**Background**

Security firms, event organisers and fire services want to watch a site from above for a whole shift. A battery drone has to land about every half hour. They need a tethered observation hexacopter with a stabilised zoom camera, fed from a ground unit that they already own. It is made to order, about 50 a year, mostly one to a customer, so a damaged arm or blade must be replaceable on its own.

**Goals**

- Hover at 120 m for eight hours, in rain (IP54).
- Carry 1.2 kg of payload, including a 30x zoom camera.
- Look all round without end, and from 20 degrees above the horizon to straight down.
- Land under power if the ground supply fails: three minutes in reserve.
- Let the operator stop the rotors from the ground unit on either supply. One broken lead must not stop them in flight.
- Let one person unfold it by hand, without tools.

**Constraints**

- Tether: 400 V DC at up to 5 A, with data on the same cores, on an M16 plug. Its strength cord ends in a hook and pulls with up to 160 N. 120 m weighs 1.8 kg.
- Mass without tether: 8.2 kg. Hovering power: 1,100 W. Onboard supply: 25 V.
- Rotors turning, it stays within a 2 m circle. Folded, it stands in a van bay 800 mm wide, 750 mm long and 750 mm high.
- A 0.5 m/s touchdown is routine. One at 1.5 m/s must not bend the airframe.
- The aircraft sells for about 24,000 euros, so it should cost no more than 9,000 to make.
- The maker is a small machining and sheet-metal shop. It has no carbon laminating, and pays for an injection mould only where a piece repeats hundreds of times a year.

The designer's answer:

### Lifting the tether as well

The worst hover is at the top, with all the tether hanging. Without carbon I work in thin aluminium, and estimate 9.3 kg before wiring. Wiring, the rest of the payload and 1.8 kg of tether make about 11.6 kg, or 11.6 x 9.81 / 6 = 19 N a rotor. Gusts need about double, so I ask for 40 N at peak and design the structure for 42 N.

The 2 m circle would allow rotors of about 635 mm. Their arms would be nearly 80 mm longer, and the folded pods would then hang within 10 mm of the floor. Longer legs to make up for it would use up the whole height of the van bay and add mass. Rotors of 457 mm would fold easily, but need about a fifth more power for the same thrust. I settle on 558 mm. Neighbouring discs clear each other by about 20 mm.

Each propeller sits directly on a flat outrunner with a 51.8 x 14 mm stator. Gearing would add wear over eight-hour days. Hovering takes 0.64 N m against 0.74 rated, and the 40 N peak takes 1.3 N m. Two 696 bearings carry the shaft, with a wave spring for preload and a clip for thrust.

### Arms that fold and stay stiff

The arms could unplug, fold sideways or fold down. Unplugging puts six power connectors in the rain and in the user's hands. A sideways hinge takes the lift moment across its knuckles' play. Folding down keeps the leads whole, and thrust then presses the joint's faces together. At the pin the moment is 42 x 0.4195 = 17.6 N m. A threaded sleeve, M40 x 1.5, closes over the joint by hand and draws it tight. It costs about six turns an arm, and only friction keeps it shut. If it turns in a shift-long test, it needs a detent.

The pin is a slotted spring pin that drags in the plug's eye. I estimate 3 N m of friction against 2.3 N m from the arm's weight, so an unlocked arm should stay where it is let go. Socket, plug and sleeve are turned 6061, hard anodised so that the threads don't gall.

The tube is 7075, 30 mm across with a 0.6 mm wall. Stress doesn't decide this: 42 N x 371.5 mm / 399 mm3 = 39 MPa. Vibration does. The tube's end stiffness, 3EI/L3, is 25 N/mm; with about 0.6 kg there it bends at 32 Hz, below the slowest hover at 44 Hz. A 1 mm wall would raise that to about 41 Hz, almost onto the rotor speed.

The body is two 1.5 mm laser-cut 6061 plates, 52 mm apart, with a milled block at each arm. An arm's 18 N m becomes a pair of 350 N forces in the plates, which thin sheet carries well in its own plane. A single plate would have to bend. The tether's eye hangs at the centre, from a post that ties both plates, so its pull doesn't tip the aircraft.

The blades fold too, on 7 mm pins held at both ends. At 600 blades a year, two moulds pay, one for each hand, and glass-filled nylon suits them.

### A camera that turns without end

The camera hangs under the nose, with converter and battery behind the middle to balance it. A wound cable would limit yaw, so a 24-circuit slip ring feeds the head. Yaw, roll and pitch use the same 30 x 5 mm direct-drive motor and the same bearing module, which means one set of pieces to make.

Each motor gives 0.05 N m continuously. That holds only 0.5 kg at 10 mm off its axis, so the camera must balance. I set the zoom block back, and use an aluminium rear cap as counterweight and heat sink. A brass base on the idle side balances the pitch motor. The pitch stops stand at 30 degrees up and 95 down, and the controller stays 5 degrees short of each.

The yaw arm and the yoke halves are investment castings, open channels in which the leads are laid before covers close them. Four rubber balls of 2.5 N/mm carry the 0.86 kg unit at 17 Hz. A 0.5 m/s touchdown moves it 0.5 / 108 = 4.6 mm, within 10 mm of travel.

### Standing on thin legs

The folded arms set the leg height, not the camera: with the belly 526 mm up, the pods hang about 85 mm off the floor.

At 1.5 m/s some 10 kg brings 11 J, or 2.8 J a leg. If only the 302 mm below the brace bends, the moment is √(6EIU/L) = 89 N m. In a 20 x 0.7 mm tube that makes 450 MPa. 7075 yields near 500; 6061, near 275, would stay bent. The legs, braces and skids are sawn tube, joined by printed nylon clamps and tees.

### Two sources, two stop loops

A bought 2 kW converter turns 400 V into 25.2 V. A six-cell 5 Ah pack waits above it, and each feeds the bus through an ideal diode. Six fused outlets serve the arms. Either of two parallel stop loops keeps them on, so one broken lead in a loop changes nothing. The ground unit opens both loops, and then cuts the 400 V.

A power pair and a signal lead run inside each tube to a speed controller in the pod, with slack for the fold. Stators, bearings, flight controller, radios, zoom block and connectors are bought too.

### Building and mending

Legs come first, then belly equipment, hinges and walls. The deck closes the box before any arm loads it. Tubes are pushed over their waiting leads, pods are clamped shut, and propellers go on last. The gimbal is built aside and slides into a dovetail.

For service, a blade comes off after two screws and the hub bar. An arm comes away once its pod leads are unplugged, its sleeve is unscrewed and its hinge pin is driven out. The canopy lifts after four screws.

The canopy is printed nylon, since 50 a year don't pay for a mould. Stock tube, laser-cut sheet, six equal arms and the repeated gimbal module also serve the cost aim.

### Against the brief

- **Eight hours at 120 m:** to be tested. Torque is 86% of rating, but heat over a shift is unproven.
- **IP54:** to be tested. The body's and arms' joints have O-rings, gaskets or sealant, but the motors and gimbal modules run with open gaps. Coated windings and encoder boards, sealed bearings and an IP54 case for the converter have yet to be specified.
- **Payload 1.2 kg:** met, at 19 N a rotor against 22 rated. The gimbal's slide takes only the camera unit. The other 1.2 - 0.86 = 0.34 kg goes on a 5 mm aluminium plate under the belly, between gimbal and tether, with eight M4 threads. There it moves the balance by only 0.34 x 44 / 9.8 = 1.5 mm. It may be 40 mm long fore and aft, to clear the tether's hook and the gimbal's cable, and 80 mm deep, to clear the turning yaw arm. On the side of the tether's plug it may reach only 20 mm from the middle.
- **Camera and view:** met in movement; 30x, endless yaw, 25 degrees up to 90 down. Missed for a clear view all round, since legs, braces, rotors and tether cross the picture to the sides and rear. The flight controller has still to be set to turn the nose after the camera, and back before the tether winds up. That can't clear the view straight down, where the tether stays in the picture, or keep the legs out of it while the nose turns back. Will that view do, or must the legs swing up in flight, which would still leave rotors and tether in it?
- **Three minutes' reserve:** met by a new pack; 5 Ah / 65 A = 4.6 minutes. Three take 3.25 Ah, and a cold or aged pack must be measured against that.
- **Stopping, and one broken lead:** provided for by the two loops; to be tested. A break in an arm's own leads still stops that one rotor. The flight controller is yet to be set to land then on the rest, giving up its heading, and I won't release the aircraft until it has done so safely from 120 m, with all the tether hanging, in a test away from people.
- **Unfolding by hand:** met, though some 36 turns of sleeve are slow.
- **Tether:** the post is stressed to 3 MPa at 160 N. How far the plates sag is to be tested. The converter has the M16 socket, and its 2 kW matches the supply.
- **Mass 8.2 kg:** missed. 9.3 kg before wiring is the price of aluminium. Would 11.6 - 1.8 = 9.8 kg, wired and loaded, suit you? The wiring's share is a guess of 0.16 kg, about what the arms' power leads alone weigh. Expect more, so the first aircraft must be weighed before we settle on it.
- **1,100 W:** missed with all the tether out. The shafts alone take 6 x 0.64 x 309 = 1,190 W. May it draw 65 x 22.2 = 1,440 W? That leaves 2,000 - 1,440 = 560 W of your supply for losses in the tether and converter, which must be measured.
- **25 V:** met, at 25.2 V from the converter; the reserve pack gives 22.2 V.
- **2 m circle:** met, at 1.76 m.
- **Van bay:** met, at 711 x 664 x 672 mm.
- **Touchdown at 0.5 m/s:** to be tested; the dampers have travel to spare.
- **Touchdown at 1.5 m/s:** to be tested. Landing evenly, the leg tubes reach 450 of 500 MPa. One leg touching first has still to be worked out, and may call for a thicker wall. The printed clamps are unproven. The gimbal would travel 1.5 / 108 = 14 mm and bottoms at 10, so its drop pins must be sized for the blow.
- **Cost:** not costed, so the 9,000 euros aren't shown. Bought parts, castings, moulds and shop hours must be priced before release.

Two weak spots remain. A folded front or rear arm stops on a 6 mm lever, so 100 N on its pod puts 100 x 420 / 6 = 7 kN on the hinge fork, which I estimate bears 10. I must work out where the fork yields, and lengthen the lever if that is too near. And the rotors pass through the arms' 32 Hz each time they run up. That shaking must be measured, and the arms damped if it strains the joints.

design.py (build123d, millimetres) builds the pieces and their assembly, and ends with product, the parts list, where each made piece names the folder of its shop programs. Its other words: bodies: what moves as one, the first standing still; joins: how the copies of a body hold; joints: a tree, each at 0 in the pose drawn; stops: copies that meet at the end of a range; cables: drawn only; order: each copy with the way it comes from, and how far; show: about six seconds of the product at work; limbs: a latch, tab or flap that bends as part of its piece; yearly: how many are made in a year; spec: the ratings, loads, sizes and flows of such a product; drives: what moves each axis; tools: tool points with their payload; balances: it walks, flies, swims or balances. Part 1 of 5:

FILE: design.py
"""Tethered observation hexacopter with folding arms, folding blades and a three-axis zoom gimbal. The nose points to -y."""

import math

from build123d import *


PITCH = {2: 0.4, 3: 0.5, 4: 0.7, 6: 1}
CLEAR = {2: 2.4, 3: 3.4, 4: 4.5, 6: 6.6}
LEAD_IN, BEARING_PRESS, JOURNAL_PLAY, BOND_PLAY, PILOT_PLAY, TUBE_PLAY = 0.3, 0.01, 0.01, 0.02, 0.1, 0.2  # fits count on the diameter
PRINT_PLAY, GLUE_GAP = 0.25, 0.2  # all round what goes into a printed bore, loose or bonded
DOWEL_D, DOWEL_L, DOWEL_PRESS, DOWEL_PLAY = 3, 6, 0.02, 0.1  # reamed holes for ISO 2338 pins 3 x 6

# Centre frame
BODY_Z, PLATE_T, WALL_H = 526, 1.5, 52
FLOOR_Z = BODY_Z + PLATE_T
ARM_Z = FLOOR_Z + WALL_H / 2
DECK_Z = FLOOR_Z + WALL_H
ROOF_Z = DECK_Z + PLATE_T
HALF_W, HALF_L, PLATE_HALF_W = 117.5, 164.5, 120
SIDE_R, CORNER_R = 127, 175
AZIMUTHS = (0, 60, 120, 180, 240, 300)
BLOCK_W, BLOCK_T = 52, 9.5
BLOCK_SCREW_Y, BLOCK_DOWEL_Y, BLOCK_DOWEL_HOLE, RIM_SCREW_IN, FRAME_THREAD = 21.5, 15.5, 5.5, 6, 7.5
DOWELLED, DECK_SLOT = (0, 3), (4.4, 3.2)  # the deck lies on a dowel in each side block only, by a reamed hole and a slot
SEAT_DEPTH, SEAT_D, BLOCK_WEB, BLOCK_POCKET_D, BLOCK_POCKET = 2.5, 46, 3.5, 42, (32, 48, 6.5)
END_WALL_W, END_WALL_T = 126.6, 2.2
RIB_PITCH, RIB_GROOVE, RIB_DEPTH, RIB_COUNT = 8.5, 3, 1, 5
WALL_SCREW_X, WALL_PAD, WALL_PAD_T = 48, (12, 7), 10  # outside the damper plates, so that a driver passes them
SIDE_WALL_T, SIDE_WALL_R, SIDE_WALL_LIP, SIDE_WALL_BEND = 1, 1, 8.3, 60
TAB_Y, TAB_L, TAB_H, TAB_PLAY, TAB_LEAD = (45, 115), 12, 1.3, 0.4, 0.8
SPACER_D, SPACER_X, SPACER_Y = 6, 100, (52, 108)
DECK_WINDOWS = [(0, 84, 70, 146), (0, 96, 160, 48), (0, -102, 96, 70), (82, -80, 48, 38), (-82, -80, 48, 38)]  # centre and size; the second is the fingers' way to the battery
TERMINAL_WINDOW, DRIVER_HOLE = (30, 16), 10  # the driver's way through the deck to each pair of main terminals, and to the converter's screws
VENT_AT, VENT_D, VENT_PITCH, VENT_L, VENT_HEAD = (76, 10), 32, 1.5, 10, (38, 10)  # a membrane vent M32 x 1.5 in the belly lets the barometer follow the outside air
ANCHOR_D, ANCHOR_FOOT, ANCHOR_THREADS = 10, (22, 3, 9), (13, 10)  # the post that ties the tether's eye to both plates
PAYLOAD_Y, PAYLOAD_PLATE, PAYLOAD_WINDOW, PAYLOAD_HOLES, PAYLOAD_TAPS = -44, (80, 30, 5), (60, 10), (70, 20), (20, 50)  # for what is carried besides the camera

# Canopy
CANOPY_Z, CANOPY_WALL = ROOF_Z + 1.2, 1.5
NOSE_Z, SHOULDER_Z, CREST_Z = 587.5, 597, 652
CREST_Y, CREST_HALF_W = (28, 125), 63
GASKET_T, GASKET_W = 2, 3  # soft closed-cell foam (ASTM D1056 2A1), squeezed by 40% at the lugs
LEDGE_Z, LEDGE_W, LEDGE_TAIL, LEDGE_CORNER = ROOF_Z + 2.5, 5.5, 20, 30  # a ledge inside the rim, over the deck's screws, keeps the walls from spreading
BULKHEAD_Y = -100  # ahead of it the ledge is a floor, and boxes in the flat nose so that it presses the gasket; the powder leaves by the front panel's opening
PANEL_T, PANEL_SINK, PANEL_LAP = 1.5, 0.6, 4
FRONT_PANEL = [(-85, 31), (85, 31), (69, 83), (-69, 83)]
SIDE_PANEL = [(1, 4), (90, 4), (96, 71), (4, 71)]
PANEL_SCREWS, PANEL_BORDER, PANEL_FIELD = [(6, 9), (85.5, 9), (90.5, 66), (8.5, 66)], 9, 0.5
PANEL_BOSS = (7, 7)
CORNER_PANEL = [(-4, 9), (-132, 71), (-4, 71)]
LUG_Y, LUG_L, LUG_OUT, LUG_FOOT, LUG_H, LUG_SCREW_X = 80, 38, 126.5, 4, 12, 122.3
CLINCH_HOLE = 4.2  # for M3 clinch nuts
PUCK_Y, PUCK_D, PUCK_H, MAST_D, MAST_H = 80, 60, 12, 30, 8
MAST_BORE, MAST_SCREW_X = 8, 9

# Electrics
BOARD_Y, BOARD, BOARD_T, BOARD_HOLES, POST_H = -66, (148, 100), 1.6, (140, 92), 10
OUTLETS = {0: (66, 8), 1: (66, 26), 2: (-66, 26), 3: (-66, 8), 4: (-66, -10), 5: (66, -10)}  # by arm
INLETS = {"converter": ((42, 42), (58, 42)), "battery": ((-42, 42), (-58, 42))}  # M5 terminals, plus and minus
FEEDS = {"receiver": (-46, -44), "controller A": (-30, -44), "gimbal": (-8, -43), "modem": (8, -44), "controller B": (30, -44)}
FEED_POLES = {5: 3, 12: 4, 25: 5}  # by volts: each rail has an XA plug of its own size; the stop loops have 2 poles and the monitor 7
SIGNALS = {"monitor": (-14, -5.5), "stop A": (-62, -35), "stop B": (-50, -35), "arming A": (62, -35), "arming B": (50, -35)}
XT60_PITCH, XA_PITCH, VH_PITCH = 7.2, 2.5, 3.96  # pins of the Amass XT60 and of the latching JST XA and VH plugs
CONVERTER_Y, CONVERTER, CONVERTER_HOLES, CONVERTER_OUTLET, CONVERTER_FOOT = 90, (120, 110, 40), (100, 90), (45, 72), (8, 6)  # the feet keep its heat from the battery
FAN, FAN_HOLES, GUARD_T, TETHER_SOCKET_X = (60, 60, 15), 50, 1, 35
BATTERY_Y, BATTERY, TRAY_T, TRAY_RIM, TRAY_HOLES, BELT_PITCH, BELT_W = 84, (52, 140, 43), 4, 6, (60, 100), 60, 16
PACK_PLUG_AT, PACK_PLUG, PACK_FLANGE, PACK_HOLES, PACK_PITCH, PACK_TAIL, PACK_NOSE = (-56, 64, 546), (34, 15, 22), (52, 15, 5), 44, 16, 12, 10  # the battery's plug lies low beside it, far from the compass
PACK_WALL, PACK_FOOT_X, PACK_FOOT_L = 4, -70, 20  # the tray's bracket for that plug's socket
BUTTON_D, BUTTON_PITCH, BUTTON_X, BUTTON_Y = 12, 0.75, 76, 112  # arming and power buttons in the belly, under the rotors' plane
PILOT_Y, PILOT, PILOT_TRAY, PILOT_BALLS, PILOT_EAR = -28, (70, 44, 16), (72, 44), (84, 48), 13  # flight controller
RADIO_X, RADIO_Y, MODEM, RECEIVER, RADIO_HOLES = 88, -8, (44, 64, 16), (32, 48, 12), 36
AERIALS_AT, AERIAL, AERIAL_STUD = ((-90, -27), (-90, 27)), (30, 10), (8, 8)  # the receiver's antennas look down from the belly
COUPLING_D, COUPLING_FLANGE, COUPLING_L, COUPLING_TAIL, GIMBAL_PLUG_L = 8, 2, 6, 9, 26  # M8 x 1 hybrid connector to IEC 63171-6
GIMBAL_CABLE_D, GROMMET_HOLE, GROMMET_Z = 4, 7, 108  # in the control box's back
BALL_D, BALL_H, BALL_NECK = 15, 18, 7  # damping balls for holes of 7
BALL_BORE, TRAY_BALL_WALL, GIMBAL_BALL_WALL = 3.5, 0.6, 1.2  # the flight controller rides on them at 19 Hz, the gimbal at 17
DROP_PIN_D, DROP_GRIP, DROP_HEAD, DROP_TRAVEL = 2.5, 3.8, (9.5, 1.5), 10  # pins through the gimbal's balls catch it if a ball lets go, and leave it free to 11 g

# Arm hinge; lengths along the arm count from the seat in the root block
DIHEDRAL, ARM_L = 5, 434.5
# With its motor the arm first bends at 31 to 34 Hz, a quarter below the slowest hover (44 Hz), and is passed only as the rotors run up
TUBE_D, TUBE_WALL, TUBE_FROM, TUBE_L = 30, 0.6, 23, 370
LOCK_D, LOCK_PITCH, LOCK_TRAVEL = 40, 1.5, 22.5  # ISO fine thread M40 x 1.5
LOCK_ALLOWANCE = 0.15  # the sleeve's thread is cut so much wider, since both threads are hard anodised against galling
SOCKET_L, SOCKET_PILOT, SOCKET_BORE, SOCKET_THREAD, SOCKET_PCD, SOCKET_ANGLES = 10, 22, 16, 6, 30, (35, 145, 225, 315)
PIN_D, PIN_DROP, KNUCKLE_R, FORK_W, TONGUE_W, FORK_PLAY = 5, 13, 5, 20, 10, 0.1  # round an ISO 8752 spring pin 5 x 20
# The pin is 5.5 across when free. It stays in the fork, and drags in the tongue's hard-anodised eye with 3 N m, more than the arm's weight (2.3), so an arm that is let go stays where it is
PIN_EYE, PIN_FITTED, PIN_WALL, PIN_SLIT = 5.03, 5.07, 1, 0.4
PIN_S = SOCKET_L + KNUCKLE_R
NOSE_R = KNUCKLE_R + 1  # rounds the tongue's corner back, so that it swings clear of the socket's face between its two stops
COLLAR_D, COLLAR_END, PLUG_BORE, RELIEF_R, FLAT_END = 38, 28, 16, KNUCKLE_R + 0.5, 21
SEAL_S, SEAL_W, SEAL_D, SEAL_CORD = 24.6, 2.15, 34, 1.5  # groove for a greased O-ring 34 x 1.5, which the sleeve's thread clears by 0.7
LAND_D, LAND_FROM, LAND_PLAY, LAND_LEAD = 36.4, 22.6, 0.2, (22.9, 24.4)  # the sleeve's plain bore squeezes that ring by 13%, in its last two turns
BORE_MOUTH, HOLLOW_D, HOLLOW_PCD = 0.8, 7, 26  # the chamfer that the leads slide over, and holes that lighten socket and plug
SOCKET_HOLLOWS, PLUG_HOLLOWS = ((0, 72, 108, 180), 6.5), ((-12, 29, 70, 110, 151, 192), 9.5)  # angles and depth
PLUG_D, PLUG_END, BOLT_FLAT, BOLT_FLAT_D = 33, 63, 0.4, 8
SLEEVE_D, SLEEVE_FROM, SLEEVE_TO, SLEEVE_THREAD = 44, 1.2, 31, 12  # its rear face squeezes an O-ring 39 x 1.5, stretched on the socket, against the root block
BOLT_S, BOLT_SIDES = SLEEVE_TO + LOCK_TRAVEL + 5.5 / 2, (1, 1, -1, -1, -1, 1)
FOLD, SIDE_FOLD = 90, 77.8  # the side arms come to rest on the side braces
STRAP_W, STRAP_BAND, STRAP_RING, STRAP_LOOP, STRAP_DROP = 14, 3, 37, (30, 24), 29
STRAP_POSES = [(95, 0), (71, 30), (98, 28), (71, 0), (71, 0), (84, 0)]

# Motor pod, about the motor's axis and the tube's
POD_D, POD_DEPTH, POD_EDGE, POD_BELT, POD_CONE, POD_TOP_D, POD_TOP = 76, 19, 1.5, 1, 8.5, 63, 13
POD_WALL, POD_ROOF, POD_PAD_D = 1.2, 2.5, POD_TOP_D - 1.2
POD_CUP_D, POD_CUP_DEPTH, POD_CUP_FLOOR = 23, 4.8, 1  # shuts the motor's shaft off from the pod
POD_STEPS = ((71, 2), (68, 3.8), (65, 5.5), (62, POD_TOP - POD_CUP_DEPTH - POD_CUP_FLOOR), (POD_TOP_D - 3, POD_TOP - POD_ROOF))  # diameter and height of the room under the motor
NECK_D, NECK_L, CUFF_D, CUFF_L, POD_PIN_X = 34, 85, 38, 20, -74
WIRE_BORE, WIRE_BORE_END, CLAMP_GAP, POD_GASKET_T, POD_SHIM_D = 20, -26, 0.4, 1, 6
CUFF_GLAND = (32.4, 2.2)  # for an O-ring 30 x 1.5 on the tube
MOTOR_SEAL_D, MOTOR_SEAL_CORD, MOTOR_SEAL_GROOVE = 56, 1, (1.5, 0.75)  # for an O-ring 56 x 1
TUBE_END = TUBE_FROM + TUBE_L - ARM_L
EAR_X, EAR_Y, EAR_W, EAR_H, EAR_WEB = (-77, -61), 20.5, 8, 8, 3
POD_SCREW_X, POD_BOSS_D, POD_SCREW_SEAT, POD_CBORE = 27, 9, 6, 6.2
ESC, ESC_X, ESC_HOLES, ESC_PAD_T, ESC_Z = (44, 40, 12), -3, 28, 0.5, POD_WALL - POD_DEPTH + 0.4  # on a pad that takes its heat and seals its screw holes

# Motor, from the pod's top face
MOTOR_D, BASE_H, BASE_GROOVES, BASE_GROOVE = 60, 8.5, (2.6, 5.2), (0.7, 0.5)
MOTOR_PILOT, MOTOR_PILOT_H, MOTOR_PCD, LEAD_R, LEAD_D, PHASE_D, PHASE_PCD = 20, 1.5, 30, 23.5, 8, 2.8, 3.8
DRAIN_D, DRAIN_Z, DRAIN_ANGLES = 2, 2.5, (160, 200)  # on the low side of the leaning motor
BASE_DISH, BASE_WELL = (23, 57, 5), (36, 57, 1.5)  # inner and outer diameter, floor
TOWER_D, TOWER_H, TOWER_BORE, BEARING = 20, 23, 13.5, (6, 15, 5)  # 696 bearings, pressed into the tower; the shaft slides through them
PRELOAD_WASHER = (6.2, 8.2, 2)  # a wave spring of several turns on the upper inner ring, as squeezed
STATOR_D, STATOR_Z, STATOR_H, COIL_END, SLOTS = 51.8, 9, 14, 2.5, 24
RING_Z, RING_H = 9, 15.5
RING_BORE, MAGNET_BORE, POLES, SPIGOT_H, CAP_BORE = 57, 52.6, 28, 1.5, 54
CAP_RIM, MOTOR_H, CAP_FLAT, CAP_GROOVES = 29.5, 31.5, 30, (25.7, 27.4)
CAP_FLOOR, CAP_WELL = 25.5, (27, CAP_BORE, 28.2)
SHAFT_SEAT, SHAFT_PRESS, SHAFT_HEAD, SHAFT_HEAD_H, SHAFT_PILOT, CLIP, CLIP_GROOVE = 8, 0.03, 11, 1.5, 4, (5, 11, 0.7), 0.75  # with the groove for a DIN 6799 clip 5

# Propeller
PIVOT_R, PIVOT_D, HUB_T, HUB_W, HUB_D, HUB_POST, HUB_SCREW_Y, HUB_CBORE, HUB_SINK = 22, 7, 4, 18, 30, (21, 12), 10, 6, 1.2
PIVOT_PRESS, PIVOT_PLAY, PIVOT_FLANGE, PIVOT_THREAD = 0.03, 0.05, (9.5, 1), 7.5  # the pin is carried in hub and bar, and its screw only keeps the bar on
BAR_T, BAR_END, BAR_WAIST, BAR_EDGE = 4, 16, 11, 0.8
ROOT_D, ROOT_T, WASHER_D, WASHER_T = 20, 6, 16, 1
WAVE_SPRING, WAVE_SEAT, PIVOT_FLOAT = (7.6, 9.6), (10, 1.8), 0.2  # a wave spring for a 10 mm bore, 4 long when free and 2 in its seat under the bar
HUB_GAP, ROOT_Z = ROOT_T + 2 * WASHER_T + PIVOT_FLOAT, HUB_T + WASHER_T + ROOT_T / 2
BLADE_LAND, WINGLET_FROM, WINGLET_LAND = 0.9, 237, 2.2  # blunt leading and trailing edges
# Span from the pivot; leading and trailing edge across; their heights; thickness; camber
BLADE_ROWS = [(2, 8.5, -8.5, 0, 0, 5.4, 0), (11, 11, -11.5, 0, 0, 5.6, 0), (22, 14.5, -18, 0.5, -2.5, 5.3, 0.3), (36, 16.5, -27, 1.5, -7.5, 4.7, 1),
              (55, 17.5, -35.5, 2, -12, 4.1, 1.6), (80, 18, -39, 2, -13, 3.8, 2), (112, 18, -37, 2, -11, 3.5, 2), (150, 16.5, -31, 2, -7, 3, 1.7),
              (188, 14.5, -26, 2, -4, 2.6, 1.4), (219, 12.5, -22.5, 2, -2.5, 2.3, 1.1), (237, 11.5, -20.5, 2, -1.5, 2.1, 0.9),
              (247, 10, -19.5, 1, -2.5, 2.2, 0.8), (253, 4, -20, -3.5, -6.5, 2.7, 0.6), (257, -8, -21, -11, -12.5, 2.9, 0.3)]
ROTOR_ANGLES = (95, -24, 24, 85, -33, 32)
BLADE_SETS = ((2, -1), (-10, 7), (-7, 11), (-4, 2), (0, -2), (2, -2))
BLADE_FOLD = (-106.5, 107.8)  # until the blade's neck meets the hub's post

# Landing gear
SKID_X, SKID_L, SKID_D, FOAM_D, FOAM_WALL = 338, 664, 25, 35, 5.25
SKID_Z, SKID_TUBE_L = FOAM_D / 2, SKID_L - 4
LEG_Y, LEG_D, LEG_LEAN = 78, 20, 25.5
LEG_WALL = 0.7
LEG_SPAN = (BODY_Z - SKID_Z) / math.cos(math.radians(LEG_LEAN))
LEG_TOP_X = SKID_X - LEG_SPAN * math.sin(math.radians(LEG_LEAN))
LEG_FROM, LEG_L = 13.5, 535
LEG_HEAD_D, LEG_HEAD_H, LEG_SOCKET_D, LEG_SOCKET_L, LEG_SOCKET_BORE, LEG_BOLT, LEG_HOLES = 34, 11.5, 23, 50, 13, 35, (18, 16)
LEG_STOP, LEG_HOLE = LEG_SPAN - LEG_FROM - LEG_L, LEG_SPAN - LEG_FROM - LEG_BOLT
BRACE_Z, BRACE_D = 290, 16
BRACE_X = SKID_X - (BRACE_Z - SKID_Z) * math.tan(math.radians(LEG_LEAN))
CROSS_BRACE_L, SIDE_BRACE_L = 384, 129
CLAMP_WALL, CLAMP_L, CLAMP_REACH, CLAMP_T, CLAMP_BODY_T, CLAMP_EAR, CLAMP_BOSS = 2.6, 46, 47, 4.5, 8.8, 4, 36
CLAMP_BRACE_SCREWS, CLAMP_LEG_SCREWS = ((25, 12.5), (41, 12.5), (41, -12.5)), ((-15, 10), (-15, -10))
TEE_L, TEE_H, TEE_WALL, TEE_CUFF, TEE_CUFF_D, TEE_SLIT, TEE_EAR = 40, 46, 2.5, 11, 28, 1.5, (17, 11)
TEE_LIP, TEE_BLEND = (24, 3), 5
FOAM_END_L, FOAM_MID_L = SKID_L / 2 - LEG_Y - TEE_L / 2, 2 * LEG_Y - TEE_L

# Gimbal, about the camera's centre: x along the lens, y along the pitch axis
GIMBAL_Y, GIMBAL_Z = -125, 353
YAW, ROLL, TILT, CAMERA_AHEAD = -66, -43, 12, 8
CAMERA_D, CAMERA_WALL, CAMERA_BACK, CAMERA_FRONT, CAMERA_TAPER, CAMERA_TAIL, CAMERA_DOME = 72, 2.2, -34, 36, 18, -47, 50
LENS_D, LENS_END, LENS_FRONT_D, LENS_GROOVE, LENS_SEAM, WINDOW_D, WINDOW_T = 64, 52, 58, 43, 47, 50, 2
CAMERA_SEAM, SEAM = -24, (0.7, 0.5)
LENS_SPIGOT, LENS_SPIGOT_L, LENS_BORE, WINDOW_SINK = 58, 4, 46, 1
SCOOP, SCOOP_X, SCOOP_DEPTH = (30, 17), 2, 1.4
CHEEK_Y, CHEEK_D = 36.5, 36
CHEEK_T, CHEEK_PLAY = 7, 0.03  # both pilot bores are reamed in one pass, and the cheeks are faced square to them
ZOOM, ZOOM_X, ZOOM_HOLES, ZOOM_LENS, VIDEO_BOARD = (56, 38, 40), -4, 24, (36, 46), (6, 36, 36)  # set back until the camera balances on its pitch axis
ZOOM_SCREWS, VIDEO_BACK = (ZOOM_X - ZOOM_HOLES / 2, ZOOM_X + ZOOM_HOLES / 2), ZOOM_X - ZOOM[0] / 2 - VIDEO_BOARD[0]
HEAT_PAD, HEAT_GAP, CAP_ROOM_D, CAP_SCREW_Z, CAP_SCREW_SEAT, CAP_CBORE = (30, 30, 3), 2.4, 51, 29.5, 2, 5
CUP_D, YAW_CUP_D, CUP_FROM, CUP_TO, CUP_NECK = 40, 45, 1, 19.2, (38.6, 5.5)
GHUB_D, GHUB_T, GHUB_PILOT, GPILOT_H, GHUB_PCD, GSHAFT_D, GSHAFT_BORE, GSHAFT_L = 35, 2, 10, 2, 24, 8, 5, 16.5
GBASE_D, GBASE_Z, GBASE_T, GBASE_PCD, GTOWER_D, GTOWER_Z, GBEARING = 36, 11.5, 3, 31, 18, 3, (8, 16, 5)  # 688 bearings; the roll axis's bear the overhung camera to 11 g
GBASE_TOP = GBASE_Z + GBASE_T
GBEARING_Z = (GHUB_T + 0.5, GBASE_TOP - GBEARING[2])
GHUB_SINK, GHUB_CBORE, GHUB_THREAD = 1, 4.5, 4.6  # the screws' heads turn 1.2 under the windings
GSTATOR_D, GSTATOR_Z, GSTATOR_H, GMAGNET_BORE, GMAGNET_Z, GMAGNET_H = 30, 5, 5, 30.6, 1.2, 9
GCOLLAR_D, GCOLLAR_PITCH, GCOLLAR_SLOT = 10.4, 0.5, (1.5, 0.5)  # a slotted ring nut, ISO fine thread M8 x 0.5; with it off, the base pulls away and bares the hub's screws
GRECESS_D, GRECESS_Z, GSCREW_Z = 22, 18, 17.5
IDLER_D, IDLER_Z = 27, 4.5  # the idler's brass base weighs against the pitch motor, so that the roll axis balances
IDLER_PLAY, IDLER_FLOAT, IDLER_BORE = 0.04, 0.8, 11  # its one bearing floats in a plain bore, so that the motor's pair alone locates the camera
PITCH_STOPS, STOP_R, STOP_NOTCH = (-30, 95), 12, (4, 2.5)  # a pin in the idler's hub runs in a notch of that base
ROLL_TOOTH = (19, 22, 8, 4)  # on the yaw arm, between the yoke's halves: from and to what radius, width and reach
SLIP_RING, SLIP_STUB, SLIP_Z, SLIP_FLANGE = (12.4, 23), (4.9, 3.5), GSHAFT_L + 0.5, (17, 1.5)  # yaw turns without end; the flange rests on the box's floor
SLIP_ROOM, SLIP_WAY = 3, 7  # the room in the lid over its rear face, and how far that runs aside for the leads
HARNESS, HARNESS_Z, HARNESS_NOSE, HARNESS_ROOM = (7, 18, 6.5), 31, 3.5, 62  # each half of the plug that joins the slip ring's leads to the rest, in a pocket of the yaw arm
FEED_HOLE, FEED_PATCH = 8, (12, 0.5)  # under the yaw shaft: the leads are drawn straight through it, then turned into the channel
CAST_WALL, COVER_T, CHANNEL_W = 1.8, 1, 6  # yaw arm and yoke are open channels, which covers close once the leads lie in them
COVER_FROM, COVER_PLAY = GHUB_D / 2 - 3, 0.3  # a cup's screws hold each cover, and its far end springs up under the next hub
CHANNEL_DEPTH = CUP_TO - GBASE_TOP  # the castings' inside corners have R0.5, and are left sharp
YOKE_H, YOKE_BACK, YOKE_T, YOKE_KNEE, YOKE_BEND = 18, -58.5, 7, (-29, 27), 5
ROLL_STOP = round(math.degrees(math.acos(YOKE_H / 2 / math.hypot(ROLL_TOOTH[0], ROLL_TOOTH[2] / 2)) - math.atan(ROLL_TOOTH[2] / 2 / ROLL_TOOTH[0])), 1)
YAW_Z, YAW_PAD_T, YAW_PAD_D, YAW_ARM_W, YAW_ARM_T, YAW_ARM_KNEE = 81, 7, 44, 24, 13, 38
BOX, BOX_Z, BOX_CORNER, BOX_LIP, LID_T, BOX_WALL = (64, 60, 17), 97, 5, (58, 2), 3, 1.6
BOX_POSTS, CONTROLLER, CONTROLLER_HOLES, CONTROLLER_Z = (54, 50), (44, 44, 1.6), 37, 104
LAMP_Z, LAMP_D, LAMP_L, LAMP_BEZEL = 110, 4, 7, (7, 0.8)
LID_Z = BOX_Z + BOX[2]
DOVETAIL, RELEASE, RELEASE_CORNER, RELEASE_HOLES, SLIDE_PLAY = (30, 38, 8, 40), (58, 56, 10), 8, (46, 30), 0.3
SLIDE_LEAD, NOSE_TAPER, MOUTH_FLARE = 3.5, 2, 1.2
KEY_X, KEY, KEY_SETBACK = -11, (3, 1.8), 5  # a rib off the middle lets the gimbal in one way only
CATCH, CATCH_GAP, CATCH_ROOT, CATCH_AT, CATCH_TIP, CATCH_BARB = (14, 2.2), 0.8, -9, -23, -50, (4.5, 1.9)  # a sprung tongue on the lid, which the thumb presses down with 8 N
CATCH_STOP = (3, 1.8)  # a rib on the lid ends its travel
DAMPER_PLATE, DAMPER_CHAMFER, DAMPER_PITCH, DAMPER_WINDOW = 84, 11, 58, 24
STANDOFF_L, STANDOFFS = 25, (64, 24)
UPPER_Z = BODY_Z - STANDOFF_L - PLATE_T
LOWER_Z = UPPER_Z - BALL_H - PLATE_T

FROM_BASE = (Align.CENTER, Align.CENTER, Align.MIN)
FROM_TOP = (Align.CENTER, Align.CENTER, Align.MAX)


# Shared features

def grid(w, h, x=0, y=0):
    """The four corners of a hole pattern."""
    return [(x + sx * w / 2, y + sy * h / 2) for sx, sy in ((1, 1), (-1, 1), (-1, -1), (1, -1))]


def circle(pcd, angles):
    return [(pcd / 2 * math.cos(math.radians(a)), pcd / 2 * math.sin(math.radians(a))) for a in angles]


def bevelled(points):
    """A closed (r, z) outline; a corner with a third number is chamfered by it."""
    out = []
    for before, p, after in zip(points[-1:] + points[:-1], points, points[1:] + points[:1]):
        if len(p) == 2:
            out.append(p)
            continue
        for q in (before, after):
            share = p[2] / math.dist(p[:2], q[:2])
            out.append((p[0] + (q[0] - p[0]) * share, p[1] + (q[1] - p[1]) * share))
    return out


def polygon(points, plane=Plane.XY, inset=0):
    with BuildSketch(plane) as sketch:
        with BuildLine():
            Polyline(*points, close=True)
        make_face()
        if inset:
            offset(amount=-inset, kind=Kind.INTERSECTION)
    return sketch.sketch


def section(points):
    """The half section of a turned piece."""
    return polygon(bevelled(points), Plane.XZ)


def ring_outline(bore, outside, z0, z1, edge=LEAD_IN):
    return [(r / 2, z, edge) if edge else (r / 2, z) for r, z in ((bore, z0), (outside, z0), (outside, z1), (bore, z1))]


def drill_depth(d, depth):
    """How deep the core hole of a blind thread goes."""
    return depth + 2 * PITCH[d]


def tapped(d, depth):
    """A blind tapped hole from z = 0 downward, with its core hole and the drill's point."""
    core, deep = (d - PITCH[d]) / 2, drill_depth(d, depth)
    with BuildPart() as hole:
        revolve(section([(0, 0), (d / 2, 0), (d / 2, -depth), (core, -depth), (core, -deep), (0, -deep - 0.6 * core)]), Axis.Z)
    return hole.part


def drilled(d, depth):
    """A blind hole from z = 0 downward, with the drill's point."""
    return make_turned([(0, 0), (d / 2, 0), (d / 2, -depth), (0, -depth - 0.3 * d)])


def make_turned(outline):
    with BuildPart() as piece:
        revolve(section(outline), Axis.Z)
    return piece.part


def make_tube(d, wall, length, cross_hole=None):
    with BuildPart() as tube:
        with BuildSketch():
            Circle(d / 2)
            Circle(d / 2 - wall, mode=Mode.SUBTRACT)
        extrude(amount=length)
        if cross_hole:
            with Locations(Plane.YZ * Pos(0, cross_hole)):
                Cylinder(CLEAR[3] / 2, 2 * d, mode=Mode.SUBTRACT)
    return tube.part


# Where things stand

def root_r(k):
    return CORNER_R if AZIMUTHS[k] % 180 else SIDE_R


SEAT = Pos(-SEAT_DEPTH, 0, 0) * Rot(0, -DIHEDRAL, 0)
ALONG = Plane.YZ.location
OVER = Rot(180, 0, 0)
BLOCKS = [Rot(0, 0, a) * Pos(root_r(k), 0, ARM_Z) for k, a in enumerate(AZIMUTHS)]
HINGES = [block * SEAT * ALONG for block in BLOCKS]
PODS = [block * SEAT * Pos(ARM_L, 0, 0) for block in BLOCKS]
MOTORS = [pod * Pos(0, 0, POD_TOP) for pod in PODS]
ROTORS = [motor * Rot(0, 0, turn - a) for motor, turn, a in zip(MOTORS, ROTOR_ANGLES, AZIMUTHS)]
HUBS = [rotor * Pos(0, 0, MOTOR_H) for rotor in ROTORS]
PIVOTS = [[hub * Rot(0, 0, a) * Pos(PIVOT_R, 0, ROOT_Z) * Rot(0, 0, off) for a, off in zip((0, 180), sets)] for hub, sets in zip(HUBS, BLADE_SETS)]
SIDES = [Rot(0, 0, a) * Pos(SKID_X, 0, SKID_Z) * Rot(0, -LEG_LEAN, 0) for a in (0, 180)]
LEGS = [side * Pos(0, y, 0) for side in SIDES for y in (-LEG_Y, LEG_Y)]
LEG_TOPS = [Rot(0, 0, a) * Pos(LEG_TOP_X, y, BODY_Z) for a in (0, 180) for y in (-LEG_Y, LEG_Y)]
CLAMPS = [Rot(0, 0, a) * Plane((BRACE_X, y, BRACE_Z), x_dir=(-1, 0, 0), z_dir=(0, y, 0)).location for a in (0, 180) for y in (-LEG_Y, LEG_Y)]
END_WALLS = [Rot(0, 0, a) * Plane.XZ.offset(HALF_L).location * Pos(0, ARM_Z, 0) for a in (0, 180)]
SIDE_WALLS = [Plane((sx * HALF_W, 0, ARM_Z), x_dir=(0, sy, 0), z_dir=(-sx, 0, 0)).location for sx in (1, -1) for sy in (1, -1)]
FRONT_SLOPE = Plane((0, -HALF_L, NOSE_Z), x_dir=(1, 0, 0), z_dir=(0, NOSE_Z - CREST_Z, CREST_Y[0] + HALF_L))
LEFT_SLOPE = Plane((-CREST_HALF_W, CREST_Y[0], CREST_Z), x_dir=(0, 1, 0), z_dir=(SHOULDER_Z - CREST_Z, 0, HALF_W - CREST_HALF_W))
RIGHT_SLOPE = Plane((CREST_HALF_W, CREST_Y[0], CREST_Z), x_dir=(0, 1, 0), z_dir=(SHOULDER_Z - CREST_Z, 0, CREST_HALF_W - HALF_W))
SIDE_PANELS = [LEFT_SLOPE.offset(-PANEL_SINK).location, RIGHT_SLOPE.offset(PANEL_SINK - PANEL_T).location]
PANEL_FACES = [slope.location * Pos(p) * turn * Pos(0, 0, -PANEL_SINK) for slope, turn in ((LEFT_SLOPE, Rot(0, 0, 0)), (RIGHT_SLOPE, OVER)) for p in PANEL_SCREWS]
BUTTONS = [Pos(x, BUTTON_Y, BODY_Z) * OVER for x in (BUTTON_X, -BUTTON_X)]
VENT = Pos(*VENT_AT, BODY_Z) * OVER
AERIALS = [Pos(x, y, BODY_Z) * OVER for x, y in AERIALS_AT]
TRAY, PACK_SOCKET = Pos(0, BATTERY_Y, FLOOR_Z), Pos(PACK_PLUG_AT) * Rot(-90, 0, 0)
CONVERTER_TOP = BODY_Z - CONVERTER_FOOT[1]
MAST = Pos(0, PUCK_Y, CREST_Z)
MOUNT = Pos(0, GIMBAL_Y, GIMBAL_Z)
COUPLING = Pos(0, GIMBAL_Y, BODY_Z) * OVER
GROMMET = Pos(0, BOX[1] / 2, GROMMET_Z) * Rot(90, 0, 0)
LAMP = Pos(0, -BOX[1] / 2, LAMP_Z) * Rot(90, 0, 0)
YAWED = MOUNT * Rot(0, 0, YAW - 90)
LEVEL = YAWED * Pos(CAMERA_AHEAD, 0, 0)
ROLLED = LEVEL * Rot(ROLL, 0, 0)
CAMERA = ROLLED * Rot(0, TILT, 0)
CHEEKS = [Rot(a, 0, 0) * Plane((0, CHEEK_Y, 0), x_dir=(1, 0, 0), z_dir=(0, 1, 0)).location for a in (0, 180)]
ROLL_FACE = Plane((YOKE_BACK, 0, 0), x_dir=(0, 0, -1), z_dir=(-1, 0, 0)).location
YAW_FACE = Pos(0, 0, YAW_Z)
# The four gimbal modules: pitch drive, pitch idler, roll, yaw. Each has a turning and a fixed side.
TURNING = [CAMERA * CHEEKS[0], CAMERA * CHEEKS[1], ROLLED * ROLL_FACE, YAWED * YAW_FACE]
FIXED = [ROLLED * CHEEKS[0], ROLLED * CHEEKS[1], LEVEL * ROLL_FACE, MOUNT * YAW_FACE]
DRIVEN, IDLER, LINED, YAW_MODULE = (0, 2, 3), 1, (1, 2), 3
GBEARINGS = [(k, z) for k in DRIVEN for z in GBEARING_Z] + [(IDLER, GBEARING_Z[0])]

SPACERS = [p for y in SPACER_Y for p in grid(2 * SPACER_X, 2 * y)]
BLOCK_HOLES = [(-RIM_SCREW_IN, y) for y in (-BLOCK_SCREW_Y, BLOCK_SCREW_Y)]
BLOCK_DOWELS = [side * Pos(-RIM_SCREW_IN, y, WALL_H / 2) for side, y in ((OVER, -BLOCK_DOWEL_Y), (OVER, BLOCK_DOWEL_Y), (Rot(0, 0, 0), BLOCK_DOWEL_Y))]
FLOOR_DOWELS = [tuple((block * at).position)[:2] for block in BLOCKS for at in BLOCK_DOWELS[:2]]
DECK_DOWELS = [tuple((BLOCKS[k] * BLOCK_DOWELS[2]).position)[:2] for k in DOWELLED]
FRAME_HOLES = ([tuple((block * Pos(p)).position)[:2] for block in BLOCKS for p in BLOCK_HOLES]
               + grid(2 * WALL_SCREW_X, 2 * (HALF_L - RIM_SCREW_IN)) + SPACERS)
LEG_SCREWS = [tuple((top * Pos(p)).position)[:2] for top in LEG_TOPS for p in grid(*LEG_HOLES)]
POSTS = grid(*BOARD_HOLES, y=BOARD_Y)
LUGS = grid(2 * LUG_SCREW_X, 2 * LUG_Y)
RADIO_SCREWS = [(x, RADIO_Y + y) for x in (RADIO_X, -RADIO_X) for y in (-RADIO_HOLES / 2, RADIO_HOLES / 2)]
PACK_SCREWS = [(-PACK_HOLES / 2, 0), (PACK_HOLES / 2, 0)]
PAYLOAD_SCREWS = grid(*PAYLOAD_HOLES, y=PAYLOAD_Y)
PAYLOAD_THREADS = [p for w in PAYLOAD_TAPS for p in grid(w, PAYLOAD_HOLES[1])]
PACK_FOOT_Y = PACK_PLUG_AT[1] + PACK_WALL / 2 - BATTERY_Y
TRAY_SCREWS = grid(*TRAY_HOLES) + [(PACK_FOOT_X, PACK_FOOT_Y + y) for y in (-PACK_FOOT_L / 2, PACK_FOOT_L / 2)]
TERMINAL_WINDOWS = [((plus[0] + minus[0]) / 2, BOARD_Y + plus[1], *TERMINAL_WINDOW) for plus, minus in INLETS.values()]
SOCKET_HOLES = circle(SOCKET_PCD, SOCKET_ANGLES)
MOTOR_HOLES = circle(MOTOR_PCD, (45, 135, 225, 315))
PHASES = circle(PHASE_PCD, (0, 120, 240))
DRAINS = [Rot(0, 0, a) * Pos(MOTOR_D / 2, 0, DRAIN_Z) * ALONG for a in DRAIN_ANGLES]
EAR_HOLES = [(x, y) for x in EAR_X for y in (-EAR_Y, EAR_Y)]
ESC_SCREWS = [(ESC_X, -ESC_HOLES / 2), (ESC_X, ESC_HOLES / 2)]
HUB_SCREWS = [(0, -HUB_SCREW_Y), (0, HUB_SCREW_Y)]
HUB_PIVOTS = [(-PIVOT_R, 0), (PIVOT_R, 0)]
MAST_SCREWS = [(-MAST_SCREW_X, 0), (MAST_SCREW_X, 0)]
GHUB_HOLES = circle(GHUB_PCD, (45, 135, 225, 315))
GBASE_HOLES = circle(GBASE_PCD, (0, 120, 240))


# Centre frame

def corner_y(x):
    """Where the corner wall crosses x."""
    return (CORNER_R - x * math.cos(math.radians(AZIMUTHS[1]))) / math.sin(math.radians(AZIMUTHS[1]))


def octagon(half_w):
    nose_x = (CORNER_R - HALF_L * math.sin(math.radians(AZIMUTHS[1]))) / math.cos(math.radians(AZIMUTHS[1]))
    right = [(nose_x, -HALF_L), (half_w, -corner_y(half_w)), (half_w, corner_y(half_w)), (nose_x, HALF_L)]
    return right + [(-x, -y) for x, y in right]


def centre_plate():
    """What both centre plates share: the outline, the slots for the side walls and the frame's screw holes."""
    with BuildSketch() as plate:
        add(polygon(octagon(PLATE_HALF_W)))
        RectangleRounded(2 * SIDE_R, BLOCK_W, 1)
        with Locations([p for y in TAB_Y for p in grid(2 * HALF_W - SIDE_WALL_T, 2 * y)]):
            Rectangle(SIDE_WALL_T + TAB_PLAY, TAB_L + TAB_PLAY, mode=Mode.SUBTRACT)
        with Locations(FRAME_HOLES):
            Circle(CLEAR[3] / 2, mode=Mode.SUBTRACT)
    return plate.sketch


def make_bottom_plate():
    with BuildPart() as plate:
        with BuildSketch():
            add(centre_plate())
            with Locations(FLOOR_DOWELS):
                Circle((DOWEL_D + DOWEL_PLAY) / 2, mode=Mode.SUBTRACT)
            with Locations(LEG_SCREWS + POSTS + PAYLOAD_SCREWS + grid(*STANDOFFS, y=GIMBAL_Y) + [(x, BATTERY_Y + y) for x, y in TRAY_SCREWS]):
                Circle(CLEAR[3] / 2, mode=Mode.SUBTRACT)
            with Locations(grid(*CONVERTER_HOLES, y=CONVERTER_Y)):
                Circle(CLEAR[4] / 2, mode=Mode.SUBTRACT)
            with Locations((0, GIMBAL_Y)):
                Circle(COUPLING_D / 2 + 0.2, mode=Mode.SUBTRACT)
            with Locations(CONVERTER_OUTLET):
                Circle(9.2, mode=Mode.SUBTRACT)
            with Locations((BUTTON_X, BUTTON_Y), (-BUTTON_X, BUTTON_Y)):
                Circle(BUTTON_D / 2 + 0.2, mode=Mode.SUBTRACT)
            with Locations(VENT_AT):
                Circle(VENT_D / 2 + 0.2, mode=Mode.SUBTRACT)
            with Locations(*AERIALS_AT):
                Circle(AERIAL_STUD[0] / 2 + 0.2, mode=Mode.SUBTRACT)
            Circle(CLEAR[6] / 2, mode=Mode.SUBTRACT)  # tether eye
        extrude(amount=PLATE_T)
    return plate.part


def make_deck():
    with BuildPart() as deck:
        with BuildSketch():
            add(centre_plate())
            with Locations((0, -LUG_Y), (0, LUG_Y)):
                RectangleRounded(2 * LUG_OUT + 4, LUG_L, 2)
            with Locations(LUGS):
                Circle(CLINCH_HOLE / 2, mode=Mode.SUBTRACT)
            with Locations(DECK_DOWELS[0]):
                Circle((DOWEL_D + DOWEL_PLAY) / 2, mode=Mode.SUBTRACT)
            with Locations(DECK_DOWELS[1]):
                SlotOverall(*DECK_SLOT, rotation=math.degrees(math.atan2(*DECK_DOWELS[0][::-1])), mode=Mode.SUBTRACT)
            for x, y, w, h in DECK_WINDOWS + TERMINAL_WINDOWS:
                with Locations((x, y)):
                    RectangleRounded(w, h, 4, mode=Mode.SUBTRACT)
            with Locations(grid(*CONVERTER_HOLES, y=CONVERTER_Y)):
                Circle(DRIVER_HOLE / 2, mode=Mode.SUBTRACT)
            with Locations(grid(*PILOT_BALLS, y=PILOT_Y)):
                Circle(BALL_NECK / 2, mode=Mode.SUBTRACT)
            with Locations(RADIO_SCREWS):
                Circle(CLEAR[3] / 2, mode=Mode.SUBTRACT)
            Circle(CLEAR[4] / 2, mode=Mode.SUBTRACT)
        extrude(amount=PLATE_T)
    return deck.part


def block_pocket():
    with BuildSketch() as pocket:
        Circle(BLOCK_POCKET_D / 2)
        RectangleRounded(*BLOCK_POCKET, rotation=90)
    return pocket.sketch


def make_root_block():
    with BuildPart() as block:
        Box(BLOCK_T, BLOCK_W, WALL_H, align=(Align.MAX, Align.CENTER, Align.CENTER))
        with Locations(SEAT * ALONG):
            Cylinder(SEAT_D / 2, BLOCK_T, align=FROM_BASE, mode=Mode.SUBTRACT)
            Cylinder(SOCKET_PILOT / 2, 2 * BLOCK_T, mode=Mode.SUBTRACT)
            with Locations(SOCKET_HOLES):
                Cylinder(CLEAR[3] / 2, 2 * BLOCK_T, mode=Mode.SUBTRACT)
        with BuildSketch(Plane(SEAT * ALONG).offset(-BLOCK_WEB)):
            add(block_pocket())
        extrude(amount=-BLOCK_T, mode=Mode.SUBTRACT)
        with Locations(BLOCK_DOWELS):
            add(drilled(DOWEL_D - DOWEL_PRESS, BLOCK_DOWEL_HOLE), mode=Mode.SUBTRACT)
        for side in (Rot(0, 0, 0), OVER):
            with Locations([side * Pos(x, y, WALL_H / 2) for x, y in BLOCK_HOLES]):
                add(tapped(3, FRAME_THREAD), mode=Mode.SUBTRACT)
    return block.part


RIB_GROOVES = [(k - (RIB_COUNT - 1) / 2) * RIB_PITCH for k in range(RIB_COUNT)]


def make_end_wall():
    with BuildPart() as wall:
        Box(END_WALL_W, WALL_H, END_WALL_T, align=FROM_TOP)
        with BuildSketch():
            with Locations(grid(2 * WALL_SCREW_X, WALL_H - WALL_PAD[1])):
                Rectangle(*WALL_PAD)
        extrude(amount=-WALL_PAD_T)
        with Locations([(0, y) for y in RIB_GROOVES]):
            Box(2 * END_WALL_W, RIB_GROOVE, RIB_DEPTH, align=FROM_TOP, mode=Mode.SUBTRACT)
        with Locations([Pos(x, 0, -RIM_SCREW_IN) * Rot(90, 0, 0) for x in (-WALL_SCREW_X, WALL_SCREW_X)]):
            Cylinder(1.5, WALL_H, mode=Mode.SUBTRACT)
    return wall.part


SIDE_WALL_FROM = BLOCK_W / 2 + 0.2


def tab_outline(y):
    return bevelled([(*corner, TAB_LEAD) for corner in grid(TAB_L, WALL_H + 2 * TAB_H, y)])


def make_side_wall():
    corner, turn = corner_y(HALF_W), math.radians(SIDE_WALL_BEND)
    with BuildPart() as wall:
        with BuildSketch(Plane.XZ):
            with BuildLine():
                FilletPolyline((SIDE_WALL_FROM, 0), (corner, 0), (corner + SIDE_WALL_LIP * math.cos(turn), SIDE_WALL_LIP * math.sin(turn)), radius=SIDE_WALL_R + SIDE_WALL_T)
                offset(amount=SIDE_WALL_T, side=Side.LEFT)
            make_face()
        extrude(amount=WALL_H / 2, both=True)
        with BuildSketch():
            for y in TAB_Y:
                add(polygon(tab_outline(y)))
        extrude(amount=SIDE_WALL_T)
    return wall.part


ANCHOR_OUTLINE = [(0, 0), (ANCHOR_FOOT[0] / 2, 0, LEAD_IN), (ANCHOR_FOOT[0] / 2, ANCHOR_FOOT[1]), (ANCHOR_D / 2, ANCHOR_FOOT[2]), (ANCHOR_D / 2, WALL_H, LEAD_IN), (0, WALL_H)]

def make_tether_post():
    with BuildPart() as post:
        revolve(section(ANCHOR_OUTLINE), Axis.Z)
        for end, d, depth in zip((OVER, Pos(0, 0, WALL_H)), (6, 4), ANCHOR_THREADS):
            add(tapped(d, depth).moved(end), mode=Mode.SUBTRACT)
    return post.part


def make_payload_plate():
    """Its M4 threads end at the belly, so that a payload's screws don't open the body."""
    with BuildPart() as plate:
        with BuildSketch():
            RectangleRounded(*PAYLOAD_PLATE[:2], 4)
            RectangleRounded(*PAYLOAD_WINDOW, 4, mode=Mode.SUBTRACT)
            with Locations(grid(*PAYLOAD_HOLES)):
                Circle(1.5, mode=Mode.SUBTRACT)
            with Locations(PAYLOAD_THREADS):
                Circle(2, mode=Mode.SUBTRACT)
        extrude(amount=PAYLOAD_PLATE[2])
    return plate.part


def spacer_outline(length):
    return [(0, 0), (SPACER_D / 2, 0, LEAD_IN), (SPACER_D / 2, length, LEAD_IN), (0, length)]


def make_spacer(length):
    """A round spacer with M3 at both ends; a short one is tapped through."""
    with BuildPart() as spacer:
        revolve(section(spacer_outline(length)), Axis.Z)
        if length > 2 * drill_depth(3, FRAME_THREAD):
            with Locations(Pos(0, 0, length), OVER):
                add(tapped(3, FRAME_THREAD), mode=Mode.SUBTRACT)
        else:
            Cylinder(1.5, length, align=FROM_BASE, mode=Mode.SUBTRACT)
    return spacer.part


# Canopy

def hull(inset):
    """The faceted body of the canopy: its plan, cut by its side view and its front view."""
    low = BODY_Z
    side_view = [(-HALF_L - 1, low), (HALF_L + 1, low), (HALF_L, SHOULDER_Z), (CREST_Y[1], CREST_Z), (CREST_Y[0], CREST_Z), (-HALF_L, NOSE_Z)]
    run = (HALF_W - CREST_HALF_W) / (CREST_Z - SHOULDER_Z)
    front_view = [(-CREST_HALF_W - run * (CREST_Z - low), low), (CREST_HALF_W + run * (CREST_Z - low), low), (0, CREST_Z + CREST_HALF_W / run)]
    with BuildPart() as body:
        extrude(polygon(octagon(HALF_W), Plane.XY.offset(CANOPY_Z - inset), inset), amount=100, dir=(0, 0, 1))
        extrude(polygon(side_view, Plane.YZ, inset), amount=200, both=True, mode=Mode.INTERSECT)
        extrude(polygon(front_view, Plane.XZ, inset), amount=200, both=True, mode=Mode.INTERSECT)
    return body.part


def canopy_hollow():
    """The room under the canopy, less its ledge and bulkhead."""
    side, tail = HALF_W - LEDGE_W, HALF_L - LEDGE_TAIL
    opening = bevelled([(-side, BULKHEAD_Y), (side, BULKHEAD_Y), (side, tail, LEDGE_CORNER), (-side, tail, LEDGE_CORNER)])
    with BuildPart() as hollow:
        add(hull(CANOPY_WALL))
        with BuildSketch(Plane.XY.offset(LEDGE_Z)):
            add(polygon(octagon(HALF_W)))
            add(polygon(opening), mode=Mode.SUBTRACT)
        extrude(amount=CANOPY_WALL, mode=Mode.SUBTRACT)
        with Locations((0, BULKHEAD_Y, LEDGE_Z)):
            Box(2 * HALF_W, CANOPY_WALL, CREST_Z - LEDGE_Z, align=(Align.CENTER, Align.MAX, Align.MIN), mode=Mode.SUBTRACT)
    return hollow.part


def make_canopy():
    with BuildPart() as canopy:
        add(hull(0))
        for sx in (1, -1):
            for y in (-LUG_Y, LUG_Y):
                edge = Plane((0, y, 0), x_dir=(sx, 0, 0), z_dir=(0, -sx, 0))
                foot = [(HALF_W - 1, CANOPY_Z), (HALF_W + 0.6, CANOPY_Z), (HALF_W + 0.6, ROOF_Z), (LUG_OUT, ROOF_Z), (LUG_OUT, ROOF_Z + LUG_FOOT), (HALF_W - 1, ROOF_Z + LUG_FOOT)]
                extrude(polygon(foot, edge), amount=LUG_L / 2, both=True)
                rib = [(HALF_W - 1, ROOF_Z + LUG_FOOT), (LUG_OUT, ROOF_Z + LUG_FOOT), (LUG_OUT - 3, ROOF_Z + LUG_H), (HALF_W - 1, ROOF_Z + LUG_H)]
                for along in (-LUG_L / 2 + 1, -6, 6, LUG_L / 2 - 1):
                    extrude(polygon(rib, edge.offset(along)), amount=1, both=True)
        add(canopy_hollow(), mode=Mode.SUBTRACT)
        for slope, way, panel in [(FRONT_SLOPE, 1, FRONT_PANEL)] + [(s, w, p) for s, w in ((LEFT_SLOPE, 1), (RIGHT_SLOPE, -1)) for p in (SIDE_PANEL, CORNER_PANEL)]:
            extrude(polygon(panel, slope, -0.3), amount=PANEL_SINK, both=True, mode=Mode.SUBTRACT)
            extrude(polygon(panel, slope, PANEL_LAP), amount=CANOPY_WALL + 0.5, both=True, mode=Mode.SUBTRACT)
        with Locations([(x, y, ROOF_Z) for x, y in LUGS]):
            Cylinder(CLEAR[3] / 2, 2 * LUG_FOOT, mode=Mode.SUBTRACT)
        with Locations(MAST):
            Cylinder(MAST_BORE / 2, 3 * CANOPY_WALL, mode=Mode.SUBTRACT)
            with Locations(MAST_SCREWS):
                Cylinder(CLEAR[3] / 2, 3 * CANOPY_WALL, mode=Mode.SUBTRACT)
        with Locations(PANEL_FACES):
            Cylinder(PANEL_BOSS[0] / 2, PANEL_BOSS[1], align=FROM_TOP)
            Cylinder(0.9, PANEL_BOSS[1] - 1, align=FROM_TOP, mode=Mode.SUBTRACT)
    return canopy.part


def make_panel(outline):
    with BuildPart() as panel:
        with BuildSketch() as flat:
            add(polygon(outline))
            fillet(flat.vertices(), 0.8)
        extrude(amount=PANEL_T, dir=(0, 0, 1))
    return panel.part


def make_side_panel():
    """Its raised field is on both faces, so that it fits either side."""
    with BuildPart() as panel:
        add(make_panel(SIDE_PANEL))
        extrude(polygon(SIDE_PANEL, Plane.XY.offset(PANEL_T / 2), PANEL_BORDER), amount=PANEL_T / 2 + PANEL_FIELD, both=True)
        with Locations(PANEL_SCREWS):
            Cylinder(1.25, PANEL_T, align=FROM_BASE, mode=Mode.SUBTRACT)
    return panel.part


def make_gasket():
    with BuildPart() as gasket:
        with BuildSketch():
            add(polygon(octagon(HALF_W)))
            add(polygon(octagon(HALF_W), inset=GASKET_W), mode=Mode.SUBTRACT)
        extrude(amount=GASKET_T)
    return gasket.part


MAST_OUTLINE = [(MAST_BORE / 2, 0), (MAST_D / 2, 0, LEAD_IN), (MAST_D / 2, MAST_H, LEAD_IN), (MAST_BORE / 2, MAST_H)]


def make_antenna_mount():
    with BuildPart() as mount:
        revolve(section(MAST_OUTLINE), Axis.Z)
        with Locations(MAST_SCREWS):
            Cylinder(CLEAR[3] / 2, MAST_H, align=FROM_BASE, mode=Mode.SUBTRACT)
    return mount.part


# Trays and board

def make_battery_tray():
    w, length = BATTERY[0] + 0.6, BATTERY[1] + 0.6
    socket, (x, _, z) = TRAY.inverse() * PACK_SOCKET, PACK_PLUG_AT
    with BuildPart() as tray:
        Box(w + 4, length + 4, TRAY_T + TRAY_RIM, align=FROM_BASE)
        with Locations((x - PACK_FLANGE[0] / 2, PACK_FOOT_Y)):
            Box(PACK_FLANGE[0] / 2 - x - w / 2 - 1.5, PACK_WALL, z - FLOOR_Z + PACK_FLANGE[1] / 2 + PACK_WALL, align=(Align.MIN, Align.CENTER, Align.MIN))
        with Locations((PACK_FOOT_X, PACK_FOOT_Y)):
            Box(4, PACK_FOOT_L, TRAY_T + TRAY_RIM, align=FROM_BASE)
        with BuildSketch(Plane(socket)):
            RectangleRounded(PACK_PLUG[0] + 0.6, PACK_PLUG[1] + 0.6, 3)
            with Locations(PACK_SCREWS):
                Circle(CLEAR[3] / 2)
        extrude(amount=PACK_WALL, mode=Mode.SUBTRACT)
        with Locations(TRAY_SCREWS):
            Cylinder(3.5, TRAY_T + TRAY_RIM, align=FROM_BASE)
            Cylinder(1.15, TRAY_T + TRAY_RIM - 1, align=FROM_BASE, mode=Mode.SUBTRACT)
        with Locations((0, 0, TRAY_T)):
            Box(w, length, 10, align=FROM_BASE, mode=Mode.SUBTRACT)
        with Locations([(0, y) for y in (-BELT_PITCH / 2, BELT_PITCH / 2)]):
            Box(w + 8, BELT_W + 1, 2, align=FROM_BASE, mode=Mode.SUBTRACT)
            with Locations((-w / 2 - 1.5, 0), (w / 2 + 1.5, 0)):
                Box(3.6, BELT_W + 1, 20, align=FROM_BASE, mode=Mode.SUBTRACT)
        with BuildSketch():
            RectangleRounded(w - 8, BELT_PITCH - BELT_W - 8, 4)
            with Locations([(0, y * (length + BELT_PITCH + BELT_W) / 4) for y in (-1, 1)]):
                RectangleRounded(w - 8, (length - BELT_PITCH - BELT_W) / 2 - 8, 4)
        extrude(amount=TRAY_T, mode=Mode.SUBTRACT)
    return tray.part


def make_controller_tray():
    """Its waist leaves the way to the main terminals open."""
    with BuildPart() as tray:
        with BuildSketch():
            Rectangle(*PILOT_TRAY)
            for side in (1, -1):
                SlotCenterToCenter(math.hypot(*PILOT_BALLS), PILOT_EAR, rotation=side * math.degrees(math.atan2(*PILOT_BALLS[::-1])))
            with Locations(grid(*PILOT_BALLS)):
                Circle(BALL_NECK / 2, mode=Mode.SUBTRACT)
        extrude(amount=PLATE_T)
    return tray.part


def make_power_board():
    with BuildPart() as board:
        with BuildSketch():
            Rectangle(*BOARD)
            with Locations(grid(*BOARD_HOLES)):
                Circle(1.6, mode=Mode.SUBTRACT)
        extrude(amount=BOARD_T)
    return board.part


# Arm hinge: z runs out along the arm, y is up

SOCKET_OUTLINE = [(SOCKET_BORE / 2, -BLOCK_WEB, 1), ((SOCKET_PILOT - PILOT_PLAY) / 2, -BLOCK_WEB, 0.5), ((SOCKET_PILOT - PILOT_PLAY) / 2, 0), (LOCK_D / 2, 0, 1), (LOCK_D / 2, SOCKET_L - 1),
                  (COLLAR_D / 2, SOCKET_L), (COLLAR_D / 2, PIN_S + KNUCKLE_R),
                  (SOCKET_BORE / 2 + BORE_MOUTH, PIN_S + KNUCKLE_R), (SOCKET_BORE / 2 + BORE_MOUTH, SOCKET_L), (SOCKET_BORE / 2, SOCKET_L - 2 * BORE_MOUTH)]
PIN = Pos(0, -PIN_DROP, PIN_S) * Rot(0, 90, 0)


def make_hinge_socket():
    with BuildPart() as socket:
        revolve(section(SOCKET_OUTLINE), Axis.Z)
        with BuildPart(mode=Mode.SUBTRACT):
            with Locations((0, 0, SOCKET_L)):
                Cylinder(LOCK_D / 2, 10, align=FROM_BASE)
            for side in (1, -1):
                with BuildSketch(Plane.YZ.offset(side * (TONGUE_W / 2 + FORK_PLAY))):
                    with Locations((-PIN_DROP, PIN_S)):
                        Circle(KNUCKLE_R)
                        Rectangle(2 * KNUCKLE_R, KNUCKLE_R, align=(Align.CENTER, Align.MAX))
                extrude(amount=side * ((FORK_W - TONGUE_W) / 2 - FORK_PLAY), mode=Mode.SUBTRACT)
        with Locations(PIN):
            Cylinder(PIN_D / 2, FORK_W + 2, mode=Mode.SUBTRACT)
        with Locations([Pos(p) * OVER for p in SOCKET_HOLES]):
            add(tapped(3, SOCKET_THREAD), mode=Mode.SUBTRACT)
        with Locations([(x, y, SOCKET_L) for x, y in circle(HOLLOW_PCD + 1, SOCKET_HOLLOWS[0])]):
            add(drilled(HOLLOW_D, SOCKET_HOLLOWS[1]), mode=Mode.SUBTRACT)
    return socket.part


PLUG_OUTLINE = [(PLUG_BORE / 2, SOCKET_L, 1), (COLLAR_D / 2, SOCKET_L, 0.5), (COLLAR_D / 2, LAND_FROM, LEAD_IN), (LAND_D / 2, LAND_FROM),
                (LAND_D / 2, SEAL_S), (SEAL_D / 2, SEAL_S), (SEAL_D / 2, SEAL_S + SEAL_W), (LAND_D / 2, SEAL_S + SEAL_W),
                (LAND_D / 2, COLLAR_END, LEAD_IN), (PLUG_D / 2, COLLAR_END), (PLUG_D / 2, PLUG_END, LEAD_IN), ((TUBE_D + TUBE_PLAY) / 2, PLUG_END, 0.5), ((TUBE_D + TUBE_PLAY) / 2, TUBE_FROM), (PLUG_BORE / 2, TUBE_FROM)]


def make_hinge_plug():
    under = -PIN_DROP - KNUCKLE_R
    with BuildPart() as plug:
        revolve(section(PLUG_OUTLINE), Axis.Z)
        for side in (1, -1):
            with BuildSketch(Plane.YZ.offset(side * TONGUE_W / 2)):
                with Locations((-PIN_DROP, PIN_S)):
                    Circle(RELIEF_R)
                    Rectangle(2 * RELIEF_R, 10, align=(Align.CENTER, Align.MAX))
                    Rectangle(10, 2 * RELIEF_R, align=(Align.MAX, Align.CENTER))
            extrude(amount=side * COLLAR_D / 2, mode=Mode.SUBTRACT)
        with BuildSketch(Plane.YZ):
            with BuildLine():
                RadiusArc((under + NOSE_R, SOCKET_L), (under, SOCKET_L + NOSE_R), NOSE_R)
                Line((under, SOCKET_L + NOSE_R), (under, FLAT_END))
                RadiusArc((under, FLAT_END), (under - KNUCKLE_R, FLAT_END + KNUCKLE_R), -KNUCKLE_R)
                Polyline((under - KNUCKLE_R, FLAT_END + KNUCKLE_R), (under - KNUCKLE_R, 0), (under + NOSE_R, 0), (under + NOSE_R, SOCKET_L))
            make_face()
        extrude(amount=COLLAR_D / 2, both=True, mode=Mode.SUBTRACT)
        with Locations(PIN):
            Cylinder(PIN_EYE / 2, FORK_W, mode=Mode.SUBTRACT)
        with Locations(Pos(0, 0, BOLT_S) * Rot(0, 90, 0)):
            Cylinder(CLEAR[3] / 2, 2 * PLUG_D, mode=Mode.SUBTRACT)
        with Locations([Pos(0, 0, BOLT_S) * Rot(0, a, 0) * Pos(0, 0, PLUG_D / 2 - BOLT_FLAT) for a in (90, -90)]):
            Cylinder(BOLT_FLAT_D / 2, 2, align=FROM_BASE, mode=Mode.SUBTRACT)
        with Locations([Pos(x, y, SOCKET_L) * OVER for x, y in circle(HOLLOW_PCD, PLUG_HOLLOWS[0])]):
            add(drilled(HOLLOW_D, PLUG_HOLLOWS[1]), mode=Mode.SUBTRACT)
    return plug.part


SLEEVE_BORE = COLLAR_D + 0.4
